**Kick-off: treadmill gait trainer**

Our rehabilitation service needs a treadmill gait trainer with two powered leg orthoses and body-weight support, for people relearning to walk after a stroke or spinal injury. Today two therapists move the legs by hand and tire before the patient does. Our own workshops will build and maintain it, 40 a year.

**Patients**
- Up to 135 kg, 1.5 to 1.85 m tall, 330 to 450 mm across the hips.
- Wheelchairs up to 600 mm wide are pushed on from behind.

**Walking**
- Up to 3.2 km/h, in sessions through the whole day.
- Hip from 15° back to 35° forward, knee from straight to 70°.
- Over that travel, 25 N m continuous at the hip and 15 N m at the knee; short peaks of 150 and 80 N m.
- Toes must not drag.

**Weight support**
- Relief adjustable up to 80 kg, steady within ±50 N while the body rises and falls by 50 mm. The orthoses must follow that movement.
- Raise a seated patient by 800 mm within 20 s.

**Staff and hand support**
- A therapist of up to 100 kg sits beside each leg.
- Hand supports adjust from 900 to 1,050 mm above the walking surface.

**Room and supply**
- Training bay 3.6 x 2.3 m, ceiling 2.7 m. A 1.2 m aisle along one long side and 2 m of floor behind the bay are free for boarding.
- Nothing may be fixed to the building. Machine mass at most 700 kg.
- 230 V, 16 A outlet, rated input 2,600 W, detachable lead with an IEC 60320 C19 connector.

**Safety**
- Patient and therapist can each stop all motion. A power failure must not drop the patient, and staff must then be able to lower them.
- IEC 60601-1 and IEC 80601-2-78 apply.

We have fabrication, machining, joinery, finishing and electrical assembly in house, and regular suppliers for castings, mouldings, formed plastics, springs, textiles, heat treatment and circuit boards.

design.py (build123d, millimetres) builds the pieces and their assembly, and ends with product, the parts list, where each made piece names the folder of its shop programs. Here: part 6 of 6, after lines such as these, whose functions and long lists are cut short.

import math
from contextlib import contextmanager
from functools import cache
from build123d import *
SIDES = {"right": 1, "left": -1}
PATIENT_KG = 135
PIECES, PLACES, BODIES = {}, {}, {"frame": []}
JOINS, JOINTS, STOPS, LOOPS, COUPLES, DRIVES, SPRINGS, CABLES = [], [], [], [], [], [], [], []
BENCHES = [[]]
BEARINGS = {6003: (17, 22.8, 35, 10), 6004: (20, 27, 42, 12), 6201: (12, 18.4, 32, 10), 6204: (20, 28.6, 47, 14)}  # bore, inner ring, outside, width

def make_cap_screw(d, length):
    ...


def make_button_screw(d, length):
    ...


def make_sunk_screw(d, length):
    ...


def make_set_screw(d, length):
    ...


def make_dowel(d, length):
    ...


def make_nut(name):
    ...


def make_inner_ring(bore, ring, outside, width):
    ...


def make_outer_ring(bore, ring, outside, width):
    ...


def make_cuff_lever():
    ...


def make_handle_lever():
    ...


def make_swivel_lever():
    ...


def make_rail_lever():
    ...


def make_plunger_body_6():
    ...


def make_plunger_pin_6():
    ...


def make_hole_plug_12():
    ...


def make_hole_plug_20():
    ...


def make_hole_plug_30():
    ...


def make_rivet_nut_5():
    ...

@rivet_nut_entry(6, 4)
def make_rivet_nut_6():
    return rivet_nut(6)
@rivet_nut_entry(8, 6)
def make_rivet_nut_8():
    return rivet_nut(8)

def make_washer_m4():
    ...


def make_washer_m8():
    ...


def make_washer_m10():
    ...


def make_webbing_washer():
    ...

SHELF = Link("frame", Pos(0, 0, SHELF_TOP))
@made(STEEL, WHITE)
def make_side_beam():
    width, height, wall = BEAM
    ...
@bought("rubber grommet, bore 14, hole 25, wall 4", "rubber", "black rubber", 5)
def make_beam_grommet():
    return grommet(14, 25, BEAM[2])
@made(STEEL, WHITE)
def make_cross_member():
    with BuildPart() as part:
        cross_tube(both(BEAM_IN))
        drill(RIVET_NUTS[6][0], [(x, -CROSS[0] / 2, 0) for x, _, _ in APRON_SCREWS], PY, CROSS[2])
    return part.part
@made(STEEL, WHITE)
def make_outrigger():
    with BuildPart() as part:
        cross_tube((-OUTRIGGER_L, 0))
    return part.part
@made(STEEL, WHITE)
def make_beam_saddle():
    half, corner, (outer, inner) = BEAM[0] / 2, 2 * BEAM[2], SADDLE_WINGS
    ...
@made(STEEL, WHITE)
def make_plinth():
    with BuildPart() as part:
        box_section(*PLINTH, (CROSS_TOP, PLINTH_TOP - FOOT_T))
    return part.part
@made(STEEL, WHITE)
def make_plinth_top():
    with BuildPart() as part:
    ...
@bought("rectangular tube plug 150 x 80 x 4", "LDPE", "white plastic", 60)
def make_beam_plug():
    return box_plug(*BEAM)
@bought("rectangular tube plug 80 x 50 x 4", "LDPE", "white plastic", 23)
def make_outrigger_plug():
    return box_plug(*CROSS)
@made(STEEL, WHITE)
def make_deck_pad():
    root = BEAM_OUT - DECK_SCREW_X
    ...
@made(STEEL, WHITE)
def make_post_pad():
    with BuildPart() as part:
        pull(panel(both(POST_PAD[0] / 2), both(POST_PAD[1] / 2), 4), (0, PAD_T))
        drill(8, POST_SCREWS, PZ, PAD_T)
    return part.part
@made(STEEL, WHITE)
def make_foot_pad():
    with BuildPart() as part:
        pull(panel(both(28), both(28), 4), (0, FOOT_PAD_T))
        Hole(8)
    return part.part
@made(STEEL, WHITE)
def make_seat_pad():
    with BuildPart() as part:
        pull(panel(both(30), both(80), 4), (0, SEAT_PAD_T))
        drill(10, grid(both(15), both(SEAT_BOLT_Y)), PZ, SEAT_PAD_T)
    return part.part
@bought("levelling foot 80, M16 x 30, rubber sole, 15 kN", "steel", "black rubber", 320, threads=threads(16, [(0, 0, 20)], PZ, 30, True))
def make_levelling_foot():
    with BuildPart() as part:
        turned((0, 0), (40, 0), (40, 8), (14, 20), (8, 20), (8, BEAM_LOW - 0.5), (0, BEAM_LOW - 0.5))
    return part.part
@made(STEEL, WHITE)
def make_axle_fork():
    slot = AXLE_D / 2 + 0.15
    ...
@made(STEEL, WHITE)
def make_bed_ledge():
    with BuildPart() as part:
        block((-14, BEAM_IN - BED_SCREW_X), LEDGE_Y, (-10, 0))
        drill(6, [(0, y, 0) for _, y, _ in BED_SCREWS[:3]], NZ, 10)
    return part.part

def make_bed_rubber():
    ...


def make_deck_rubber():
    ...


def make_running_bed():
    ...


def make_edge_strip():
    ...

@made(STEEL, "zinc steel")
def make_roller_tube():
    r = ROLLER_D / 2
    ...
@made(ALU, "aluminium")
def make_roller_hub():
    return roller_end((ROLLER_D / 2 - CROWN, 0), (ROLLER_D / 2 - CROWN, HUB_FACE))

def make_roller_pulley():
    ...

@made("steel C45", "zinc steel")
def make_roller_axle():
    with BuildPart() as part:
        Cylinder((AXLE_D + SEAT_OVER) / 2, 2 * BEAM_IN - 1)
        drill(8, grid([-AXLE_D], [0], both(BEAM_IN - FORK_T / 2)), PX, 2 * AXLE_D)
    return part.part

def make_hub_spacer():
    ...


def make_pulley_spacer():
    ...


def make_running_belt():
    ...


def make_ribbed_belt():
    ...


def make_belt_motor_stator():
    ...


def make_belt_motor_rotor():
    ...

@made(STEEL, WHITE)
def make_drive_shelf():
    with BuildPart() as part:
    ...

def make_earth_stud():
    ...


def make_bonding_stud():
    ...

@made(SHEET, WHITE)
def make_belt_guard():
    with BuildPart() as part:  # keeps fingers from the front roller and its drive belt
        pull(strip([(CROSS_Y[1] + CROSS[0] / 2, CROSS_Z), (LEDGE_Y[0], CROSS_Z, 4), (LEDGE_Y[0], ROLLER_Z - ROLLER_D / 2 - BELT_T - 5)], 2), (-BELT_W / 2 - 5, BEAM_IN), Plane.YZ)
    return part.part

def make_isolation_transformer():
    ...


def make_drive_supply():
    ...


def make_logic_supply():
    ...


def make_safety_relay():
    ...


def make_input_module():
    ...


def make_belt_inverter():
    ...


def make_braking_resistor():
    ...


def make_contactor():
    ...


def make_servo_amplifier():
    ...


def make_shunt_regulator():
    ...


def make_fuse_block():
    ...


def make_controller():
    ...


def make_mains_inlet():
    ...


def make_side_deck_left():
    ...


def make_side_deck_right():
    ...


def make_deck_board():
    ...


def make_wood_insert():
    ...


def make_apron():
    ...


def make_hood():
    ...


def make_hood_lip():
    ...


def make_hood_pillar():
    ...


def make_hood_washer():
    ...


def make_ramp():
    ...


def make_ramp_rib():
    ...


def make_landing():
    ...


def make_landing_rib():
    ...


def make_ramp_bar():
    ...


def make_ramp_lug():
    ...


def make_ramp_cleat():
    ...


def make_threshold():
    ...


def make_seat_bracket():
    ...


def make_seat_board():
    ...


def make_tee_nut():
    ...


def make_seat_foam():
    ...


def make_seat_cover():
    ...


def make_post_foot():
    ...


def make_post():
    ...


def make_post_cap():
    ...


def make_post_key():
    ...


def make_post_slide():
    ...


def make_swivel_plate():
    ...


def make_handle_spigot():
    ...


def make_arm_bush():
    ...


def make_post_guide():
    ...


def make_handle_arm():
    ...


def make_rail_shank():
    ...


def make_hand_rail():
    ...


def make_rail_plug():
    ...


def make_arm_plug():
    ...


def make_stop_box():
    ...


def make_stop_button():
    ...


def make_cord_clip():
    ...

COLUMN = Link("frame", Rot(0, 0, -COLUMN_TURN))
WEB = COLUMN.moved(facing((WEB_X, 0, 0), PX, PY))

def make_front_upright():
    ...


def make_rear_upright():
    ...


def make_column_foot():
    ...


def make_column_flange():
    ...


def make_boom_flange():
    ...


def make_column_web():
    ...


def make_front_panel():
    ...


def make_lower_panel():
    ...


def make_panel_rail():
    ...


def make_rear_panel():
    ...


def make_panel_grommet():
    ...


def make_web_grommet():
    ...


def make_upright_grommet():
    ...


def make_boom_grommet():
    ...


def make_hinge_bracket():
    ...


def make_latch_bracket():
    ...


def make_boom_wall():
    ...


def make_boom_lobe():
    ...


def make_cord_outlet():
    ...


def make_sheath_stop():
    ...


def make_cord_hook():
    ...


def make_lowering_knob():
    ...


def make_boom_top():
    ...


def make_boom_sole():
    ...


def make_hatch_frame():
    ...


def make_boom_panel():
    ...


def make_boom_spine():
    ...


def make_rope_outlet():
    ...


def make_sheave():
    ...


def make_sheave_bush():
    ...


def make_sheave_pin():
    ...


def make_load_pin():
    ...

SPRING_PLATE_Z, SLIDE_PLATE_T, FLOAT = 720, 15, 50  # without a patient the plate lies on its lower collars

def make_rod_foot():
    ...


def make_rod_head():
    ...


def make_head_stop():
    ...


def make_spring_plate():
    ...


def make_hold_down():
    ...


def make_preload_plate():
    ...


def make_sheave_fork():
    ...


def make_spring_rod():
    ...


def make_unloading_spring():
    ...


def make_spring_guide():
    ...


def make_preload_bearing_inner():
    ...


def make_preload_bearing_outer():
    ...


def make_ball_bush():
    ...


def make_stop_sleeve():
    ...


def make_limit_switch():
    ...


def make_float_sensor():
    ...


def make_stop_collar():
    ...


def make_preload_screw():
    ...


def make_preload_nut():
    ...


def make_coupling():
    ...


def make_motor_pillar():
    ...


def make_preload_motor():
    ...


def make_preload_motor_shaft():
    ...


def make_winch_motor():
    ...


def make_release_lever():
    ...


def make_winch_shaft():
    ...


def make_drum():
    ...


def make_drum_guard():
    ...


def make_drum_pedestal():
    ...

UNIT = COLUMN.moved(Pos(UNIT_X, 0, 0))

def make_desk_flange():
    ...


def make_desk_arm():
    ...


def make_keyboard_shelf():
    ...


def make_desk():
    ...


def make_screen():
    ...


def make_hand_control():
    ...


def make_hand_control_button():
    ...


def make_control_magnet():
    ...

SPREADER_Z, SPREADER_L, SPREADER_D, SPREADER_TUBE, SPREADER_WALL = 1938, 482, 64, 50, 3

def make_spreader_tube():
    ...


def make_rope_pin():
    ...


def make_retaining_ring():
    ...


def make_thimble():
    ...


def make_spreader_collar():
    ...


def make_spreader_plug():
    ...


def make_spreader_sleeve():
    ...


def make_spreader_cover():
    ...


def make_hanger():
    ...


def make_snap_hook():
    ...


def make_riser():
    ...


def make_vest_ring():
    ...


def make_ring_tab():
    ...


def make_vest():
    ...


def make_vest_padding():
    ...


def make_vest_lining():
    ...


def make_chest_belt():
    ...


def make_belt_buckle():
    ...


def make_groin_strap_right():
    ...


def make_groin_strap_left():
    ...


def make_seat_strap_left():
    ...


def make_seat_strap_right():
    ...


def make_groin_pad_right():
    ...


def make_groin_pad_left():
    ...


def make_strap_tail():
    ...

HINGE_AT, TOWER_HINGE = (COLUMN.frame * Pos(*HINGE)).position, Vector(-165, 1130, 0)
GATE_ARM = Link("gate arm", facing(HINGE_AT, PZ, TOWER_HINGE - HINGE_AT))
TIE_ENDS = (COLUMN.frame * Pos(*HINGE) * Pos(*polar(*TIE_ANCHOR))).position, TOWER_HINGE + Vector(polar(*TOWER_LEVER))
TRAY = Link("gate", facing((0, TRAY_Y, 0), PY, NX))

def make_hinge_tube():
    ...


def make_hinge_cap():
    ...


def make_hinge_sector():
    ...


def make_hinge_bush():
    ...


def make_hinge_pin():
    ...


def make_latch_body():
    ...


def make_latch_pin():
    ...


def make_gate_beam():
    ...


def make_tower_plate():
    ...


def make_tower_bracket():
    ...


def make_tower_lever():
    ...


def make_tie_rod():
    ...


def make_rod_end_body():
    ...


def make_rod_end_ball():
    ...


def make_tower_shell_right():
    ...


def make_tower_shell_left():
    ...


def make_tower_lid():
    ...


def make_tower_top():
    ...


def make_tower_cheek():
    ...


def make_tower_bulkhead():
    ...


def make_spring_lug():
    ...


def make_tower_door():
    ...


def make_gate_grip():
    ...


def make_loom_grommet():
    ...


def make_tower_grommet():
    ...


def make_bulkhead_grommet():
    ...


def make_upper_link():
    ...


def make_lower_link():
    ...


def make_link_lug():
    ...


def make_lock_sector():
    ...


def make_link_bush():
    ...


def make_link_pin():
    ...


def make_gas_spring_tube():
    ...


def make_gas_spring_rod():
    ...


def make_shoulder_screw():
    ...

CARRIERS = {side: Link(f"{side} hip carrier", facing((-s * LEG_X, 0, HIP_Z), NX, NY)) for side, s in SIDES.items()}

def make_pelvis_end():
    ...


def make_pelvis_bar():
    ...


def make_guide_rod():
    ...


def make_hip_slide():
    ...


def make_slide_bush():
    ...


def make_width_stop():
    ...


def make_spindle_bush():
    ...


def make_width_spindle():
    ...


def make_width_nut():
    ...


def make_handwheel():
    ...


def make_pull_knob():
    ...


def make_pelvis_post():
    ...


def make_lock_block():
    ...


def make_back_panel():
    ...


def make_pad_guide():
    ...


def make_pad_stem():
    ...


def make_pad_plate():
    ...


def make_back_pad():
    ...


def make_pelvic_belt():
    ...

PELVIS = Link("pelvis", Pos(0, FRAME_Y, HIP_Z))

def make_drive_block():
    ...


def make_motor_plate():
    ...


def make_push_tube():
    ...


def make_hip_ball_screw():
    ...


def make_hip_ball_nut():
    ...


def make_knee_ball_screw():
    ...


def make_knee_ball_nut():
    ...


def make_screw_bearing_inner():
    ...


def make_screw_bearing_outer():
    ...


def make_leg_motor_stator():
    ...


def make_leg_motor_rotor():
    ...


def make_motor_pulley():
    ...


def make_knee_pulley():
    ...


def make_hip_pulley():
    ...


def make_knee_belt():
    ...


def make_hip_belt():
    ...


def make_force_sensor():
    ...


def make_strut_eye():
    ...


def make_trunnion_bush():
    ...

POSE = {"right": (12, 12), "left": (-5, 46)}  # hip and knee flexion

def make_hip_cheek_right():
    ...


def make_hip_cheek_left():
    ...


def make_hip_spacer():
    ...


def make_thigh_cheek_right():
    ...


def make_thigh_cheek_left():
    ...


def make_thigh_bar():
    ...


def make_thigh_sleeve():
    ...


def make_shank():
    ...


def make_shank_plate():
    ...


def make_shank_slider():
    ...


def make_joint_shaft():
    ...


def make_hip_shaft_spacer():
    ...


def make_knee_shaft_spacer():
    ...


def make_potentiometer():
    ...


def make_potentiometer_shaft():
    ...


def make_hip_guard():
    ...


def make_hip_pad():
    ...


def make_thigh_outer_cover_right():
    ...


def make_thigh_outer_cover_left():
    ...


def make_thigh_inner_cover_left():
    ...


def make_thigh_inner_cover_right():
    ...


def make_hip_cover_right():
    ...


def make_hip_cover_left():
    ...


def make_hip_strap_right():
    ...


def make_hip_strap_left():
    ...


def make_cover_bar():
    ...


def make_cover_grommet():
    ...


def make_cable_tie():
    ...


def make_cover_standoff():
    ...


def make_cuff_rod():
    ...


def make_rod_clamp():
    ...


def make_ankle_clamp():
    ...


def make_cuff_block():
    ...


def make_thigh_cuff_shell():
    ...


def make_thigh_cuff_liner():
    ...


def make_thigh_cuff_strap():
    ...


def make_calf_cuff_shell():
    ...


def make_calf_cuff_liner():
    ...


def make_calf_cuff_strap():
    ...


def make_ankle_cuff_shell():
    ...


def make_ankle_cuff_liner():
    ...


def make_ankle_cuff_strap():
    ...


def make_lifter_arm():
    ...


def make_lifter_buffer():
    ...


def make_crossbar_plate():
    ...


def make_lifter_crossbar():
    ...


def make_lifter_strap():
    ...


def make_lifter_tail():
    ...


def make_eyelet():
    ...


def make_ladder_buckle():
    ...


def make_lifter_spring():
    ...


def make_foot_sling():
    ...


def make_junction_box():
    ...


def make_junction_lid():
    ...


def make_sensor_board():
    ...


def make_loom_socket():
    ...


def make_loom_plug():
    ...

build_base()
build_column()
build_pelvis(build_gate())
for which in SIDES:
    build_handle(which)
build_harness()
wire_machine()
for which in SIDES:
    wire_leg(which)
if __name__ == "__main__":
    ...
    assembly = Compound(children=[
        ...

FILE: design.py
        *[at * make_outer_ring(*BEARINGS[6204]) for at in PLACES["Bearing 6204 outer"]],  # Bearing 6204 outer
        *[at * make_hub_spacer() for at in PLACES["Hub spacer"]],  # Hub spacer
        *[at * make_roller_pulley() for at in PLACES["Roller pulley"]],  # Roller pulley
        *[at * make_pulley_spacer() for at in PLACES["Pulley spacer"]],  # Pulley spacer
        *[at * make_cap_screw(8, 60) for at in PLACES["Cap screw M8x60"]],  # Cap screw M8x60
        *[at * make_bed_rubber() for at in PLACES["Bed rubber"]],  # Bed rubber
        *[at * make_running_bed() for at in PLACES["Running bed"]],  # Running bed
        *[at * make_edge_strip() for at in PLACES["Edge strip"]],  # Edge strip
        *[at * make_deck_rubber() for at in PLACES["Deck rubber"]],  # Deck rubber
        *[at * make_button_screw(6, 45) for at in PLACES["Button screw M6x45"]],  # Button screw M6x45
        *[at * make_running_belt() for at in PLACES["Running belt"]],  # Running belt
        *[at * make_belt_motor_stator() for at in PLACES["Belt motor stator"]],  # Belt motor stator
        *[at * make_belt_motor_rotor() for at in PLACES["Belt motor rotor"]],  # Belt motor rotor
        *[at * make_washer_m8() for at in PLACES["Washer M8"]],  # Washer M8
        *[at * make_cap_screw(8, 20) for at in PLACES["Cap screw M8x20"]],  # Cap screw M8x20

        *[at * make_ribbed_belt() for at in PLACES["Ribbed belt"]],  # Ribbed belt
        *[at * make_isolation_transformer() for at in PLACES["Isolation transformer"]],  # Isolation transformer
        *[at * make_cap_screw(4, 8) for at in PLACES["Cap screw M4x8"]],  # Cap screw M4x8
        *[at * make_drive_supply() for at in PLACES["Drive supply"]],  # Drive supply
        *[at * make_logic_supply() for at in PLACES["Logic supply"]],  # Logic supply
        *[at * make_safety_relay() for at in PLACES["Safety relay"]],  # Safety relay
        *[at * make_belt_inverter() for at in PLACES["Belt inverter"]],  # Belt inverter
        *[at * make_contactor() for at in PLACES["Contactor"]],  # Contactor
        *[at * make_input_module() for at in PLACES["Input module"]],  # Input module
        *[at * make_braking_resistor() for at in PLACES["Braking resistor"]],  # Braking resistor
        *[at * make_earth_stud() for at in PLACES["Earth stud"]],  # Earth stud
        *[at * make_deck_board() for at in PLACES["Deck board"]],  # Deck board
        *[at * make_wood_insert() for at in PLACES["Wood insert"]],  # Wood insert
        *[at * make_side_deck_right() for at in PLACES["Side deck right"]],  # Side deck right
        *[at * make_button_screw(6, 25) for at in PLACES["Button screw M6x25"]],  # Button screw M6x25
        *[at * make_seat_bracket() for at in PLACES["Seat bracket"]],  # Seat bracket
        *[at * make_cap_screw(10, 20) for at in PLACES["Cap screw M10x20"]],  # Cap screw M10x20
        *[at * make_seat_board() for at in PLACES["Seat board"]],  # Seat board
        *[at * make_tee_nut() for at in PLACES["Tee nut"]],  # Tee nut
        *[at * make_seat_foam() for at in PLACES["Seat foam"]],  # Seat foam
        *[at * make_seat_cover() for at in PLACES["Seat cover"]],  # Seat cover
        *[at * make_button_screw(6, 20) for at in PLACES["Button screw M6x20"]],  # Button screw M6x20
        *[at * make_side_deck_left() for at in PLACES["Side deck left"]],  # Side deck left
        *[at * make_apron() for at in PLACES["Apron"]],  # Apron
        *[at * make_bonding_stud() for at in PLACES["Bonding stud"]],  # Bonding stud
        *[at * make_button_screw(6, 16) for at in PLACES["Button screw M6x16"]],  # Button screw M6x16
        *[at * make_mains_inlet() for at in PLACES["Mains inlet"]],  # Mains inlet
        *[at * make_hood_pillar() for at in PLACES["Hood pillar"]],  # Hood pillar
        *[at * make_hood() for at in PLACES["Hood"]],  # Hood
        *[at * make_hood_lip() for at in PLACES["Hood lip"]],  # Hood lip
        *[at * make_hood_washer() for at in PLACES["Hood washer"]],  # Hood washer
        *[at * make_button_screw(8, 16) for at in PLACES["Button screw M8x16"]],  # Button screw M8x16
        *[at * make_landing() for at in PLACES["Landing"]],  # Landing
        *[at * make_landing_rib() for at in PLACES["Landing rib"]],  # Landing rib
        *[at * make_ramp_bar() for at in PLACES["Ramp bar"]],  # Ramp bar
        *[at * make_ramp_lug() for at in PLACES["Ramp lug"]],  # Ramp lug
        *[at * make_ramp() for at in PLACES["Ramp"]],  # Ramp
        *[at * make_ramp_rib() for at in PLACES["Ramp rib"]],  # Ramp rib
        *[at * make_ramp_cleat() for at in PLACES["Ramp cleat"]],  # Ramp cleat
        *[at * make_threshold() for at in PLACES["Threshold"]],  # Threshold
        *[at * make_cap_screw(6, 20) for at in PLACES["Cap screw M6x20"]],  # Cap screw M6x20
        *[at * make_column_web() for at in PLACES["Column web"]],  # Column web
        *[at * make_front_upright() for at in PLACES["Front upright"]],  # Front upright
        *[at * make_rear_upright() for at in PLACES["Rear upright"]],  # Rear upright
        *[at * make_column_foot() for at in PLACES["Column foot"]],  # Column foot
        *[at * make_column_flange() for at in PLACES["Column flange"]],  # Column flange
        *[at * make_head_stop() for at in PLACES["Head stop"]],  # Head stop
        *[at * make_latch_bracket() for at in PLACES["Latch bracket"]],  # Latch bracket
        *[at * make_hinge_bracket() for at in PLACES["Hinge bracket"]],  # Hinge bracket
        *[at * make_dowel(10, 35) for at in PLACES["Dowel 10x35"]],  # Dowel 10x35
        *[at * make_cap_screw(12, 40) for at in PLACES["Cap screw M12x40"]],  # Cap screw M12x40
        *[at * make_boom_flange() for at in PLACES["Boom flange"]],  # Boom flange
        *[at * make_boom_spine() for at in PLACES["Boom spine"]],  # Boom spine
        *[at * make_boom_top() for at in PLACES["Boom top"]],  # Boom top
        *[at * make_boom_wall() for at in PLACES["Boom wall"]],  # Boom wall
        *[at * make_boom_sole() for at in PLACES["Boom sole"]],  # Boom sole
        *[at * make_hatch_frame() for at in PLACES["Hatch frame"]],  # Hatch frame
        *[at * make_boom_lobe() for at in PLACES["Boom lobe"]],  # Boom lobe
        *[at * make_sheath_stop() for at in PLACES["Sheath stop"]],  # Sheath stop
        *[at * make_cord_outlet() for at in PLACES["Cord outlet"]],  # Cord outlet
        *[at * make_sheave() for at in PLACES["Sheave"]],  # Sheave
        *[at * make_sheave_bush() for at in PLACES["Sheave bush"]],  # Sheave bush
        *[at * make_sheave_pin() for at in PLACES["Sheave pin"]],  # Sheave pin
        *[at * make_button_screw(5, 12) for at in PLACES["Button screw M5x12"]],  # Button screw M5x12
        *[at * make_load_pin() for at in PLACES["Load pin"]],  # Load pin
        *[at * make_arm_plug() for at in PLACES["Arm plug"]],  # Arm plug
        *[at * make_boom_grommet() for at in PLACES["Boom grommet"]],  # Boom grommet
        *[at * make_rope_outlet() for at in PLACES["Rope outlet"]],  # Rope outlet
        *[at * make_boom_panel() for at in PLACES["Boom panel"]],  # Boom panel
        *[at * make_button_screw(4, 6) for at in PLACES["Button screw M4x6"]],  # Button screw M4x6
        *[at * make_cap_screw(10, 45) for at in PLACES["Cap screw M10x45"]],  # Cap screw M10x45
        *[at * make_web_grommet() for at in PLACES["Web grommet"]],  # Web grommet
        *[at * make_upright_grommet() for at in PLACES["Upright grommet"]],  # Upright grommet
        *[at * make_rivet_nut_5() for at in PLACES["Rivet nut 5"]],  # Rivet nut 5
        *[at * make_servo_amplifier() for at in PLACES["Servo amplifier"]],  # Servo amplifier
        *[at * make_fuse_block() for at in PLACES["Fuse block"]],  # Fuse block
        *[at * make_limit_switch() for at in PLACES["Limit switch"]],  # Limit switch
        *[at * make_float_sensor() for at in PLACES["Float sensor"]],  # Float sensor
        *[at * make_rod_foot() for at in PLACES["Rod foot"]],  # Rod foot
        *[at * make_spring_rod() for at in PLACES["Spring rod"]],  # Spring rod
        *[at * make_set_screw(6, 10) for at in PLACES["Set screw M6x10"]],  # Set screw M6x10
        *[at * make_stop_collar() for at in PLACES["Stop collar"]],  # Stop collar
        *[at * make_cap_screw(5, 12) for at in PLACES["Cap screw M5x12"]],  # Cap screw M5x12
        *[at * make_spring_plate() for at in PLACES["Spring plate"]],  # Spring plate
        *[at * make_ball_bush() for at in PLACES["Ball bush"]],  # Ball bush
        *[at * make_stop_sleeve() for at in PLACES["Stop sleeve"]],  # Stop sleeve
        *[at * make_hold_down() for at in PLACES["Hold down"]],  # Hold down
        *[at * make_cap_screw(6, 25) for at in PLACES["Cap screw M6x25"]],  # Cap screw M6x25
        *[at * make_sheave_fork() for at in PLACES["Sheave fork"]],  # Sheave fork
        *[at * make_cap_screw(8, 30) for at in PLACES["Cap screw M8x30"]],  # Cap screw M8x30
        *[at * make_dowel(6, 40) for at in PLACES["Dowel 6x40"]],  # Dowel 6x40
        *[at * make_spring_guide() for at in PLACES["Spring guide"]],  # Spring guide
        *[at * make_unloading_spring() for at in PLACES["Unloading spring"]],  # Unloading spring
        *[at * make_preload_plate() for at in PLACES["Preload plate"]],  # Preload plate
        *[at * make_preload_nut() for at in PLACES["Preload nut"]],  # Preload nut
        *[at * make_preload_screw() for at in PLACES["Preload screw"]],  # Preload screw
        *[at * make_cap_screw(5, 20) for at in PLACES["Cap screw M5x20"]],  # Cap screw M5x20
        *[at * make_preload_bearing_inner() for at in PLACES["Preload bearing inner"]],  # Preload bearing inner
        *[at * make_preload_bearing_outer() for at in PLACES["Preload bearing outer"]],  # Preload bearing outer
        *[at * make_rod_head() for at in PLACES["Rod head"]],  # Rod head
        *[at * make_nut("Thin nut M12x1") for at in PLACES["Thin nut M12x1"]],  # Thin nut M12x1
        *[at * make_coupling() for at in PLACES["Coupling"]],  # Coupling
        *[at * make_motor_pillar() for at in PLACES["Motor pillar"]],  # Motor pillar
        *[at * make_preload_motor() for at in PLACES["Preload motor"]],  # Preload motor
        *[at * make_preload_motor_shaft() for at in PLACES["Preload motor shaft"]],  # Preload motor shaft
        *[at * make_cap_screw(3, 8) for at in PLACES["Cap screw M3x8"]],  # Cap screw M3x8
        *[at * make_cap_screw(5, 16) for at in PLACES["Cap screw M5x16"]],  # Cap screw M5x16
        *[at * make_winch_motor() for at in PLACES["Winch motor"]],  # Winch motor
        *[at * make_winch_shaft() for at in PLACES["Winch shaft"]],  # Winch shaft
        *[at * make_release_lever() for at in PLACES["Release lever"]],  # Release lever
        *[at * make_drum() for at in PLACES["Drum"]],  # Drum
        *[at * make_drum_pedestal() for at in PLACES["Drum pedestal"]],  # Drum pedestal
        *[at * make_inner_ring(*BEARINGS[6004]) for at in PLACES["Bearing 6004 inner"]],  # Bearing 6004 inner
        *[at * make_outer_ring(*BEARINGS[6004]) for at in PLACES["Bearing 6004 outer"]],  # Bearing 6004 outer
        *[at * make_drum_guard() for at in PLACES["Drum guard"]],  # Drum guard
        *[at * make_cord_hook() for at in PLACES["Cord hook"]],  # Cord hook
        *[at * make_lowering_knob() for at in PLACES["Lowering knob"]],  # Lowering knob
        *[at * make_front_panel() for at in PLACES["Front panel"]],  # Front panel
        *[at * make_panel_rail() for at in PLACES["Panel rail"]],  # Panel rail
        *[at * make_lower_panel() for at in PLACES["Lower panel"]],  # Lower panel
        *[at * make_rear_panel() for at in PLACES["Rear panel"]],  # Rear panel
        *[at * make_panel_grommet() for at in PLACES["Panel grommet"]],  # Panel grommet
        *[at * make_desk_arm() for at in PLACES["Desk arm"]],  # Desk arm
        *[at * make_desk_flange() for at in PLACES["Desk flange"]],  # Desk flange
        *[at * make_desk() for at in PLACES["Desk"]],  # Desk
        *[at * make_keyboard_shelf() for at in PLACES["Keyboard shelf"]],  # Keyboard shelf
        *[at * make_screen() for at in PLACES["Screen"]],  # Screen
        *[at * make_button_screw(4, 10) for at in PLACES["Button screw M4x10"]],  # Button screw M4x10
        *[at * make_hand_control() for at in PLACES["Hand control"]],  # Hand control
        *[at * make_hand_control_button() for at in PLACES["Hand control button"]],  # Hand control button
        *[at * make_control_magnet() for at in PLACES["Control magnet"]],  # Control magnet
        *[at * make_gate_beam() for at in PLACES["Gate beam"]],  # Gate beam
        *[at * make_hinge_tube() for at in PLACES["Hinge tube"]],  # Hinge tube
        *[at * make_hinge_sector() for at in PLACES["Hinge sector"]],  # Hinge sector
        *[at * make_hinge_cap() for at in PLACES["Hinge cap"]],  # Hinge cap
        *[at * make_hinge_bush() for at in PLACES["Hinge bush"]],  # Hinge bush
        *[at * make_hinge_pin() for at in PLACES["Hinge pin"]],  # Hinge pin
        *[at * make_dowel(12, 40) for at in PLACES["Hard pin 12x40"]],  # Hard pin 12x40
        *[at * make_nut("Thin nut M20x1.5") for at in PLACES["Thin nut M20x1.5"]],  # Thin nut M20x1.5
        *[at * make_latch_body() for at in PLACES["Latch body"]],  # Latch body
        *[at * make_latch_pin() for at in PLACES["Latch pin"]],  # Latch pin
        *[at * make_tower_bulkhead() for at in PLACES["Tower bulkhead"]],  # Tower bulkhead
        *[at * make_spring_lug() for at in PLACES["Spring lug"]],  # Spring lug
        *[at * make_tower_cheek() for at in PLACES["Tower cheek"]],  # Tower cheek
        *[at * make_tower_lid() for at in PLACES["Tower lid"]],  # Tower lid
        *[at * make_tower_top() for at in PLACES["Tower top"]],  # Tower top
        *[at * make_tower_shell_right() for at in PLACES["Tower shell right"]],  # Tower shell right
        *[at * make_tower_shell_left() for at in PLACES["Tower shell left"]],  # Tower shell left
        *[at * make_tower_plate() for at in PLACES["Tower plate"]],  # Tower plate
        *[at * make_tower_bracket() for at in PLACES["Tower bracket"]],  # Tower bracket
        *[at * make_tower_lever() for at in PLACES["Tower lever"]],  # Tower lever
        *[at * make_tie_rod() for at in PLACES["Tie rod"]],  # Tie rod
        *[at * make_nut("Thin nut M12") for at in PLACES["Thin nut M12"]],  # Thin nut M12
        *[at * make_rod_end_body() for at in PLACES["Rod end body"]],  # Rod end body
        *[at * make_rod_end_ball() for at in PLACES["Rod end ball"]],  # Rod end ball
        *[at * make_cap_screw(12, 35) for at in PLACES["Cap screw M12x35"]],  # Cap screw M12x35
        *[at * make_gas_spring_rod() for at in PLACES["Gas spring rod"]],  # Gas spring rod
        *[at * make_gas_spring_tube() for at in PLACES["Gas spring tube"]],  # Gas spring tube
        *[at * make_shoulder_screw() for at in PLACES["Shoulder screw"]],  # Shoulder screw
        *[at * make_upper_link() for at in PLACES["Upper link"]],  # Upper link
        *[at * make_lock_sector() for at in PLACES["Lock sector"]],  # Lock sector
        *[at * make_link_bush() for at in PLACES["Link bush"]],  # Link bush
        *[at * make_lower_link() for at in PLACES["Lower link"]],  # Lower link
        *[at * make_link_lug() for at in PLACES["Link lug"]],  # Link lug
        *[at * make_link_pin() for at in PLACES["Link pin"]],  # Link pin
        *[at * make_nut("Lock nut M12") for at in PLACES["Lock nut M12"]],  # Lock nut M12
        *[at * make_gate_grip() for at in PLACES["Gate grip"]],  # Gate grip
        *[at * make_button_screw(6, 12) for at in PLACES["Button screw M6x12"]],  # Button screw M6x12
        *[at * make_bulkhead_grommet() for at in PLACES["Bulkhead grommet"]],  # Bulkhead grommet
        *[at * make_loom_grommet() for at in PLACES["Loom grommet"]],  # Loom grommet
        *[at * make_tower_grommet() for at in PLACES["Tower grommet"]],  # Tower grommet
        *[at * make_controller() for at in PLACES["Controller"]],  # Controller
        *[at * make_shunt_regulator() for at in PLACES["Shunt regulator"]],  # Shunt regulator
        *[at * make_hole_plug_30() for at in PLACES["Hole plug 30"]],  # Hole plug 30
        *[at * make_hole_plug_20() for at in PLACES["Hole plug 20"]],  # Hole plug 20
        *[at * make_tower_door() for at in PLACES["Tower door"]],  # Tower door
        *[at * make_button_screw(5, 16) for at in PLACES["Button screw M5x16"]],  # Button screw M5x16
        *[at * make_width_spindle() for at in PLACES["Width spindle"]],  # Width spindle
        *[at * make_width_nut() for at in PLACES["Width nut"]],  # Width nut
        *[at * make_hip_slide() for at in PLACES["Hip slide"]],  # Hip slide
        *[at * make_slide_bush() for at in PLACES["Slide bush"]],  # Slide bush
        *[at * make_width_stop() for at in PLACES["Width stop"]],  # Width stop
        *[at * make_guide_rod() for at in PLACES["Guide rod"]],  # Guide rod
        *[at * make_pelvis_end() for at in PLACES["Pelvis end"]],  # Pelvis end
        *[at * make_spindle_bush() for at in PLACES["Spindle bush"]],  # Spindle bush
        *[at * make_pelvis_bar() for at in PLACES["Pelvis bar"]],  # Pelvis bar
        *[at * make_pull_knob() for at in PLACES["Pull knob"]],  # Pull knob
        *[at * make_pelvis_post() for at in PLACES["Pelvis post"]],  # Pelvis post
        *[at * make_lock_block() for at in PLACES["Lock block"]],  # Lock block
        *[at * make_cap_screw(6, 30) for at in PLACES["Cap screw M6x30"]],  # Cap screw M6x30
        *[at * make_back_panel() for at in PLACES["Back panel"]],  # Back panel
        *[at * make_button_screw(5, 8) for at in PLACES["Button screw M5x8"]],  # Button screw M5x8
        *[at * make_pad_guide() for at in PLACES["Pad guide"]],  # Pad guide
        *[at * make_pad_stem() for at in PLACES["Pad stem"]],  # Pad stem
        *[at * make_nut("Thin nut M12x1.5") for at in PLACES["Thin nut M12x1.5"]],  # Thin nut M12x1.5
        *[at * make_plunger_body_6() for at in PLACES["Plunger body 6"]],  # Plunger body 6
        *[at * make_plunger_pin_6() for at in PLACES["Plunger pin 6"]],  # Plunger pin 6
        *[at * make_pad_plate() for at in PLACES["Pad plate"]],  # Pad plate
        *[at * make_pelvic_belt() for at in PLACES["Pelvic belt"]],  # Pelvic belt
        *[at * make_webbing_washer() for at in PLACES["Webbing washer"]],  # Webbing washer
        *[at * make_back_pad() for at in PLACES["Back pad"]],  # Back pad
        *[at * make_thigh_bar() for at in PLACES["Thigh bar"]],  # Thigh bar
        *[at * make_drive_block() for at in PLACES["Drive block"]],  # Drive block
        *[at * make_dowel(8, 20) for at in PLACES["Hard pin 8x20"]],  # Hard pin 8x20
        *[at * make_screw_bearing_outer() for at in PLACES["Screw bearing outer"]],  # Screw bearing outer
        *[at * make_screw_bearing_inner() for at in PLACES["Screw bearing inner"]],  # Screw bearing inner
        *[at * make_hip_ball_screw() for at in PLACES["Hip ball screw"]],  # Hip ball screw
        *[at * make_hip_ball_nut() for at in PLACES["Hip ball nut"]],  # Hip ball nut
        *[at * make_nut("Thin nut M8x1") for at in PLACES["Thin nut M8x1"]],  # Thin nut M8x1
        *[at * make_motor_plate() for at in PLACES["Motor plate"]],  # Motor plate
        *[at * make_cap_screw(4, 12) for at in PLACES["Cap screw M4x12"]],  # Cap screw M4x12
        *[at * make_leg_motor_stator() for at in PLACES["Leg motor stator"]],  # Leg motor stator
        *[at * make_leg_motor_rotor() for at in PLACES["Leg motor rotor"]],  # Leg motor rotor
        *[at * make_motor_pulley() for at in PLACES["Motor pulley"]],  # Motor pulley
        *[at * make_hip_pulley() for at in PLACES["Hip pulley"]],  # Hip pulley
        *[at * make_hip_belt() for at in PLACES["Hip belt"]],  # Hip belt
        *[at * make_push_tube() for at in PLACES["Push tube"]],  # Push tube
        *[at * make_force_sensor() for at in PLACES["Force sensor"]],  # Force sensor
        *[at * make_nut("Thin nut M8") for at in PLACES["Thin nut M8"]],  # Thin nut M8
        *[at * make_strut_eye() for at in PLACES["Strut eye"]],  # Strut eye
        *[at * make_trunnion_bush() for at in PLACES["Trunnion bush"]],  # Trunnion bush
        *[at * make_dowel(8, 24) for at in PLACES["Hard pin 8x24"]],  # Hard pin 8x24
        *[at * make_joint_shaft() for at in PLACES["Joint shaft"]],  # Joint shaft
        *[at * make_hip_shaft_spacer() for at in PLACES["Hip shaft spacer"]],  # Hip shaft spacer
        *[at * make_inner_ring(*BEARINGS[6003]) for at in PLACES["Bearing 6003 inner"]],  # Bearing 6003 inner
        *[at * make_outer_ring(*BEARINGS[6003]) for at in PLACES["Bearing 6003 outer"]],  # Bearing 6003 outer
        *[at * make_hip_cheek_right() for at in PLACES["Hip cheek right"]],  # Hip cheek right
        *[at * make_hip_cheek_left() for at in PLACES["Hip cheek left"]],  # Hip cheek left
        *[at * make_potentiometer() for at in PLACES["Potentiometer"]],  # Potentiometer
        *[at * make_potentiometer_shaft() for at in PLACES["Potentiometer shaft"]],  # Potentiometer shaft
        *[at * make_hip_spacer() for at in PLACES["Hip spacer"]],  # Hip spacer
        *[at * make_dowel(8, 80) for at in PLACES["Hard pin 8x80"]],  # Hard pin 8x80
        *[at * make_junction_box() for at in PLACES["Junction box"]],  # Junction box
        *[at * make_loom_socket() for at in PLACES["Loom socket"]],  # Loom socket
        *[at * make_loom_plug() for at in PLACES["Loom plug"]],  # Loom plug
        *[at * make_sensor_board() for at in PLACES["Sensor board"]],  # Sensor board
        *[at * make_junction_lid() for at in PLACES["Junction lid"]],  # Junction lid
        *[at * make_thigh_sleeve() for at in PLACES["Thigh sleeve"]],  # Thigh sleeve
        *[at * make_shank() for at in PLACES["Shank"]],  # Shank
        *[at * make_knee_ball_screw() for at in PLACES["Knee ball screw"]],  # Knee ball screw
        *[at * make_knee_ball_nut() for at in PLACES["Knee ball nut"]],  # Knee ball nut
        *[at * make_knee_pulley() for at in PLACES["Knee pulley"]],  # Knee pulley
        *[at * make_knee_belt() for at in PLACES["Knee belt"]],  # Knee belt
        *[at * make_knee_shaft_spacer() for at in PLACES["Knee shaft spacer"]],  # Knee shaft spacer
        *[at * make_thigh_cheek_right() for at in PLACES["Thigh cheek right"]],  # Thigh cheek right
        *[at * make_thigh_cheek_left() for at in PLACES["Thigh cheek left"]],  # Thigh cheek left
        *[at * make_shank_slider() for at in PLACES["Shank slider"]],  # Shank slider
        *[at * make_shank_plate() for at in PLACES["Shank plate"]],  # Shank plate
        *[at * make_button_screw(4, 12) for at in PLACES["Button screw M4x12"]],  # Button screw M4x12
        *[at * make_ankle_clamp() for at in PLACES["Ankle clamp"]],  # Ankle clamp
        *[at * make_rod_clamp() for at in PLACES["Rod clamp"]],  # Rod clamp
        *[at * make_cap_screw(5, 22) for at in PLACES["Cap screw M5x22"]],  # Cap screw M5x22
        *[at * make_lifter_arm() for at in PLACES["Lifter arm"]],  # Lifter arm
        *[at * make_lifter_buffer() for at in PLACES["Lifter buffer"]],  # Lifter buffer
        *[at * make_lifter_crossbar() for at in PLACES["Lifter crossbar"]],  # Lifter crossbar
        *[at * make_crossbar_plate() for at in PLACES["Crossbar plate"]],  # Crossbar plate
        *[at * make_button_screw(8, 25) for at in PLACES["Button screw M8x25"]],  # Button screw M8x25
        *[at * make_foot_sling() for at in PLACES["Foot sling"]],  # Foot sling
        *[at * make_lifter_strap() for at in PLACES["Lifter strap"]],  # Lifter strap
        *[at * make_ladder_buckle() for at in PLACES["Ladder buckle"]],  # Ladder buckle
        *[at * make_lifter_tail() for at in PLACES["Lifter tail"]],  # Lifter tail
        *[at * make_eyelet() for at in PLACES["Eyelet"]],  # Eyelet
        *[at * make_lifter_spring() for at in PLACES["Lifter spring"]],  # Lifter spring
        *[at * make_cover_bar() for at in PLACES["Cover bar"]],  # Cover bar
        *[at * make_cap_screw(4, 16) for at in PLACES["Cap screw M4x16"]],  # Cap screw M4x16
        *[at * make_thigh_outer_cover_right() for at in PLACES["Thigh outer cover right"]],  # Thigh outer cover right
        *[at * make_thigh_inner_cover_right() for at in PLACES["Thigh inner cover right"]],  # Thigh inner cover right
        *[at * make_cover_grommet() for at in PLACES["Cover grommet"]],  # Cover grommet
        *[at * make_cable_tie() for at in PLACES["Cable tie"]],  # Cable tie
        *[at * make_washer_m4() for at in PLACES["Washer M4"]],  # Washer M4
        *[at * make_cuff_rod() for at in PLACES["Cuff rod"]],  # Cuff rod
        *[at * make_cuff_block() for at in PLACES["Cuff block"]],  # Cuff block
        *[at * make_cuff_lever() for at in PLACES["Cuff lever"]],  # Cuff lever
        *[at * make_thigh_cuff_shell() for at in PLACES["Thigh cuff shell"]],  # Thigh cuff shell
        *[at * make_sunk_screw(4, 12) for at in PLACES["Sunk screw M4x12"]],  # Sunk screw M4x12
        *[at * make_thigh_cuff_liner() for at in PLACES["Thigh cuff liner"]],  # Thigh cuff liner
        *[at * make_thigh_cuff_strap() for at in PLACES["Thigh cuff strap"]],  # Thigh cuff strap
        *[at * make_hole_plug_12() for at in PLACES["Hole plug 12"]],  # Hole plug 12
        *[at * make_calf_cuff_shell() for at in PLACES["Calf cuff shell"]],  # Calf cuff shell
        *[at * make_calf_cuff_liner() for at in PLACES["Calf cuff liner"]],  # Calf cuff liner
        *[at * make_calf_cuff_strap() for at in PLACES["Calf cuff strap"]],  # Calf cuff strap
        *[at * make_ankle_cuff_shell() for at in PLACES["Ankle cuff shell"]],  # Ankle cuff shell
        *[at * make_ankle_cuff_liner() for at in PLACES["Ankle cuff liner"]],  # Ankle cuff liner
        *[at * make_ankle_cuff_strap() for at in PLACES["Ankle cuff strap"]],  # Ankle cuff strap
        *[at * make_cap_screw(8, 90) for at in PLACES["Cap screw M8x90"]],  # Cap screw M8x90
        *[at * make_cover_standoff() for at in PLACES["Cover standoff"]],  # Cover standoff
        *[at * make_hip_cover_right() for at in PLACES["Hip cover right"]],  # Hip cover right
        *[at * make_hip_guard() for at in PLACES["Hip guard"]],  # Hip guard
        *[at * make_hip_pad() for at in PLACES["Hip pad"]],  # Hip pad
        *[at * make_hip_strap_right() for at in PLACES["Hip strap right"]],  # Hip strap right
        *[at * make_thigh_outer_cover_left() for at in PLACES["Thigh outer cover left"]],  # Thigh outer cover left
        *[at * make_thigh_inner_cover_left() for at in PLACES["Thigh inner cover left"]],  # Thigh inner cover left
        *[at * make_hip_cover_left() for at in PLACES["Hip cover left"]],  # Hip cover left
        *[at * make_hip_strap_left() for at in PLACES["Hip strap left"]],  # Hip strap left
        *[at * make_handwheel() for at in PLACES["Handwheel"]],  # Handwheel
        *[at * make_post_foot() for at in PLACES["Post foot"]],  # Post foot
        *[at * make_post() for at in PLACES["Post"]],  # Post
        *[at * make_dowel(8, 12) for at in PLACES["Dowel 8x12"]],  # Dowel 8x12
        *[at * make_post_slide() for at in PLACES["Post slide"]],  # Post slide
        *[at * make_swivel_plate() for at in PLACES["Swivel plate"]],  # Swivel plate
        *[at * make_handle_spigot() for at in PLACES["Handle spigot"]],  # Handle spigot
        *[at * make_dowel(8, 45) for at in PLACES["Dowel 8x45"]],  # Dowel 8x45
        *[at * make_post_cap() for at in PLACES["Post cap"]],  # Post cap
        *[at * make_post_key() for at in PLACES["Post key"]],  # Post key
        *[at * make_post_guide() for at in PLACES["Post guide"]],  # Post guide
        *[at * make_handle_lever() for at in PLACES["Handle lever"]],  # Handle lever
        *[at * make_handle_arm() for at in PLACES["Handle arm"]],  # Handle arm
        *[at * make_arm_bush() for at in PLACES["Arm bush"]],  # Arm bush
        *[at * make_washer_m10() for at in PLACES["Washer M10"]],  # Washer M10
        *[at * make_swivel_lever() for at in PLACES["Swivel lever"]],  # Swivel lever
        *[at * make_rail_shank() for at in PLACES["Rail shank"]],  # Rail shank
        *[at * make_hand_rail() for at in PLACES["Hand rail"]],  # Hand rail
        *[at * make_rail_plug() for at in PLACES["Rail plug"]],  # Rail plug
        *[at * make_stop_box() for at in PLACES["Stop box"]],  # Stop box
        *[at * make_stop_button() for at in PLACES["Stop button"]],  # Stop button
        *[at * make_cord_clip() for at in PLACES["Cord clip"]],  # Cord clip
        *[at * make_rail_lever() for at in PLACES["Rail lever"]],  # Rail lever
        *[at * make_spreader_tube() for at in PLACES["Spreader tube"]],  # Spreader tube
        *[at * make_spreader_sleeve() for at in PLACES["Spreader sleeve"]],  # Spreader sleeve
        *[at * make_thimble() for at in PLACES["Thimble"]],  # Thimble
        *[at * make_rope_pin() for at in PLACES["Rope pin"]],  # Rope pin
        *[at * make_retaining_ring() for at in PLACES["Retaining ring"]],  # Retaining ring
        *[at * make_hanger() for at in PLACES["Hanger"]],  # Hanger
        *[at * make_spreader_collar() for at in PLACES["Spreader collar"]],  # Spreader collar
        *[at * make_button_screw(5, 10) for at in PLACES["Button screw M5x10"]],  # Button screw M5x10
        *[at * make_spreader_plug() for at in PLACES["Spreader plug"]],  # Spreader plug
        *[at * make_spreader_cover() for at in PLACES["Spreader cover"]],  # Spreader cover
        *[at * make_vest() for at in PLACES["Vest"]],  # Vest
        *[at * make_vest_padding() for at in PLACES["Vest padding"]],  # Vest padding
        *[at * make_vest_lining() for at in PLACES["Vest lining"]],  # Vest lining
        *[at * make_belt_buckle() for at in PLACES["Belt buckle"]],  # Belt buckle
        *[at * make_chest_belt() for at in PLACES["Chest belt"]],  # Chest belt
        *[at * make_vest_ring() for at in PLACES["Vest ring"]],  # Vest ring
        *[at * make_snap_hook() for at in PLACES["Snap hook"]],  # Snap hook
        *[at * make_ring_tab() for at in PLACES["Ring tab"]],  # Ring tab
        *[at * make_riser() for at in PLACES["Riser"]],  # Riser
        *[at * make_seat_strap_right() for at in PLACES["Seat strap right"]],  # Seat strap right
        *[at * make_groin_strap_right() for at in PLACES["Groin strap right"]],  # Groin strap right
        *[at * make_groin_pad_right() for at in PLACES["Groin pad right"]],  # Groin pad right
        *[at * make_strap_tail() for at in PLACES["Strap tail"]],  # Strap tail
        *[at * make_seat_strap_left() for at in PLACES["Seat strap left"]],  # Seat strap left
        *[at * make_groin_strap_left() for at in PLACES["Groin strap left"]],  # Groin strap left
        *[at * make_groin_pad_left() for at in PLACES["Groin pad left"]],  # Groin pad left
    ])

    def stride(right, left, lift, step):
        """Hip and knee flexion of both legs at one moment of the gait."""
        legs = {f"{side} {joint}": angle - drawn for side, angles in zip(SIDES, (right, left)) for joint, angle, drawn in zip(("hip", "knee"), angles, POSE[side])}
        return {"move": {**legs, "lift": lift, "winch": -18 * lift, "float": FLOAT / 2 - 5 * lift, "belt": 320 * step}, "seconds": 0.45, "steady": True}

    GAIT = [(12, 12), (0, 5), (-14, 12), (-5, 46), (20, 62), (27, 6)]

    product = {
        "name": "Treadmill gait trainer with driven leg orthoses",
        "yearly": 40,

        "pieces": PIECES,
        "bodies": BODIES,
        "joins": JOINS,
        "joints": JOINTS,
        "stops": STOPS,
        "loops": LOOPS,
        "couples": COUPLES,
        "drives": DRIVES,
        "springs": SPRINGS,
        "tools": [{"on": "Spreader tube-1", "at": [0, 0, SPREADER_Z], "payload_kg": PATIENT_KG},
                  *[{"on": f"Ankle clamp-{i + 1}", "at": list(place.position), "payload_kg": 5} for i, place in enumerate(PLACES["Ankle clamp"])]],
        # Rails
        #   230 V, 16 A: fused, switched inlet -> isolation transformer, 3500 VA -> a fused output each: belt inverter 1400 VA, drive supply 1800 VA, logic supply 200 VA.
        #   Earth: inlet -> its own stud on the drive shelf -> apron; transformer and, in their three-core leads, both supplies; belt inverter -> belt motor.
        #   48 V, 33 A: drive supply -> contactor -> 2 x 6 mm2 through the right beam -> fuse block in the column -> along the gate's hinge -> fuse block in the tower.
        #     Each amplifier and the shunt regulator, which takes the braking energy, has its own 20 A fuse and 2 x 2.5 mm2.
        #     Four leg motors at peak torque and standing draw 30 A; the controller keeps the sum of all six motors under 33 A.
        #   24 V, 6 A: logic supply -> input module, and -> safety relay -> grey control cable -> controller; with the bus on to all six amplifiers and the screen.
        #   5 V, 0.3 A a leg: controller -> 19-core leg loom -> sensor board.
        # Motors, brakes and encoders
        #   Hip and knee motors, brushless, 5 A, 27 A peak: a tower amplifier each -> 3 x 1.5 mm2 -> 28 A plug on the junction box -> motor; the knee's by the first grey loop. No brakes.
        #   Their encoders and Hall sensors: sensor board -> leg loom -> controller -> a 4 mm grey lead to each amplifier; the knee's by the second grey loop.
        #   Preload and winch motors: lower and upper column amplifier, black cable; encoder and 24 V brake on the same amplifier, grey cable.
        #   Belt motor, its encoder and the braking resistor: belt inverter, a cable each.
        #   Belt speed: controller's second bus port -> 5 mm grey bus cable along the hinge and through the right beam -> belt inverter -> input module.
        #     It carries start and the set speed, 0 to 3.2 km/h, and brings back the encoder's speed, by which the controller times the legs.
        # Sensors and stop
        #   Force sensors and potentiometers: sensor board -> leg loom -> controller's analogue inputs; the knee's by the third grey loop.
        #   Load pin, float sensor and both limit switches of the preload plate: a grey lead each to the preload amplifier. A slack rope stops the winch.
        #   The winch's geared limit switch: grey lead to its amplifier.
        #   Hoist keys of the hand control: coiled lead -> input module -> bus -> controller -> winch amplifier.
        #   Stop buttons of the patient and of the therapist's hand control: a coiled lead each -> in series in both channels of the safety relay; the hand control's key resets it.
        #     The hand control's stop and reset cores only pass the input module's feed-through terminals.
        #   The relay drops the contactor at once, and the brakes close. It gives the inverter its quick stop, 0.2 s into the resistor, and safe torque off after 0.5 s.
        #   Without power the red knob on the column lowers the patient. No fans outside the bought units.
        "cables": CABLES,
        "order": BENCHES[0],
        "show": [{"move": {"unloading": -40, "float": FLOAT / 2}, "seconds": 0.6}, *[stride(GAIT[i % 6], GAIT[(i + 3) % 6], (0.6, 2, 0.6)[i % 3], i) for i in range(1, 13)]],
        "carries": [{"on": ["Spreader tube-1"], "newtons": round(PATIENT_KG * 9.81)}],
        "spec": {"grams": 610000, "volts": 230, "watts": 2600},
    }
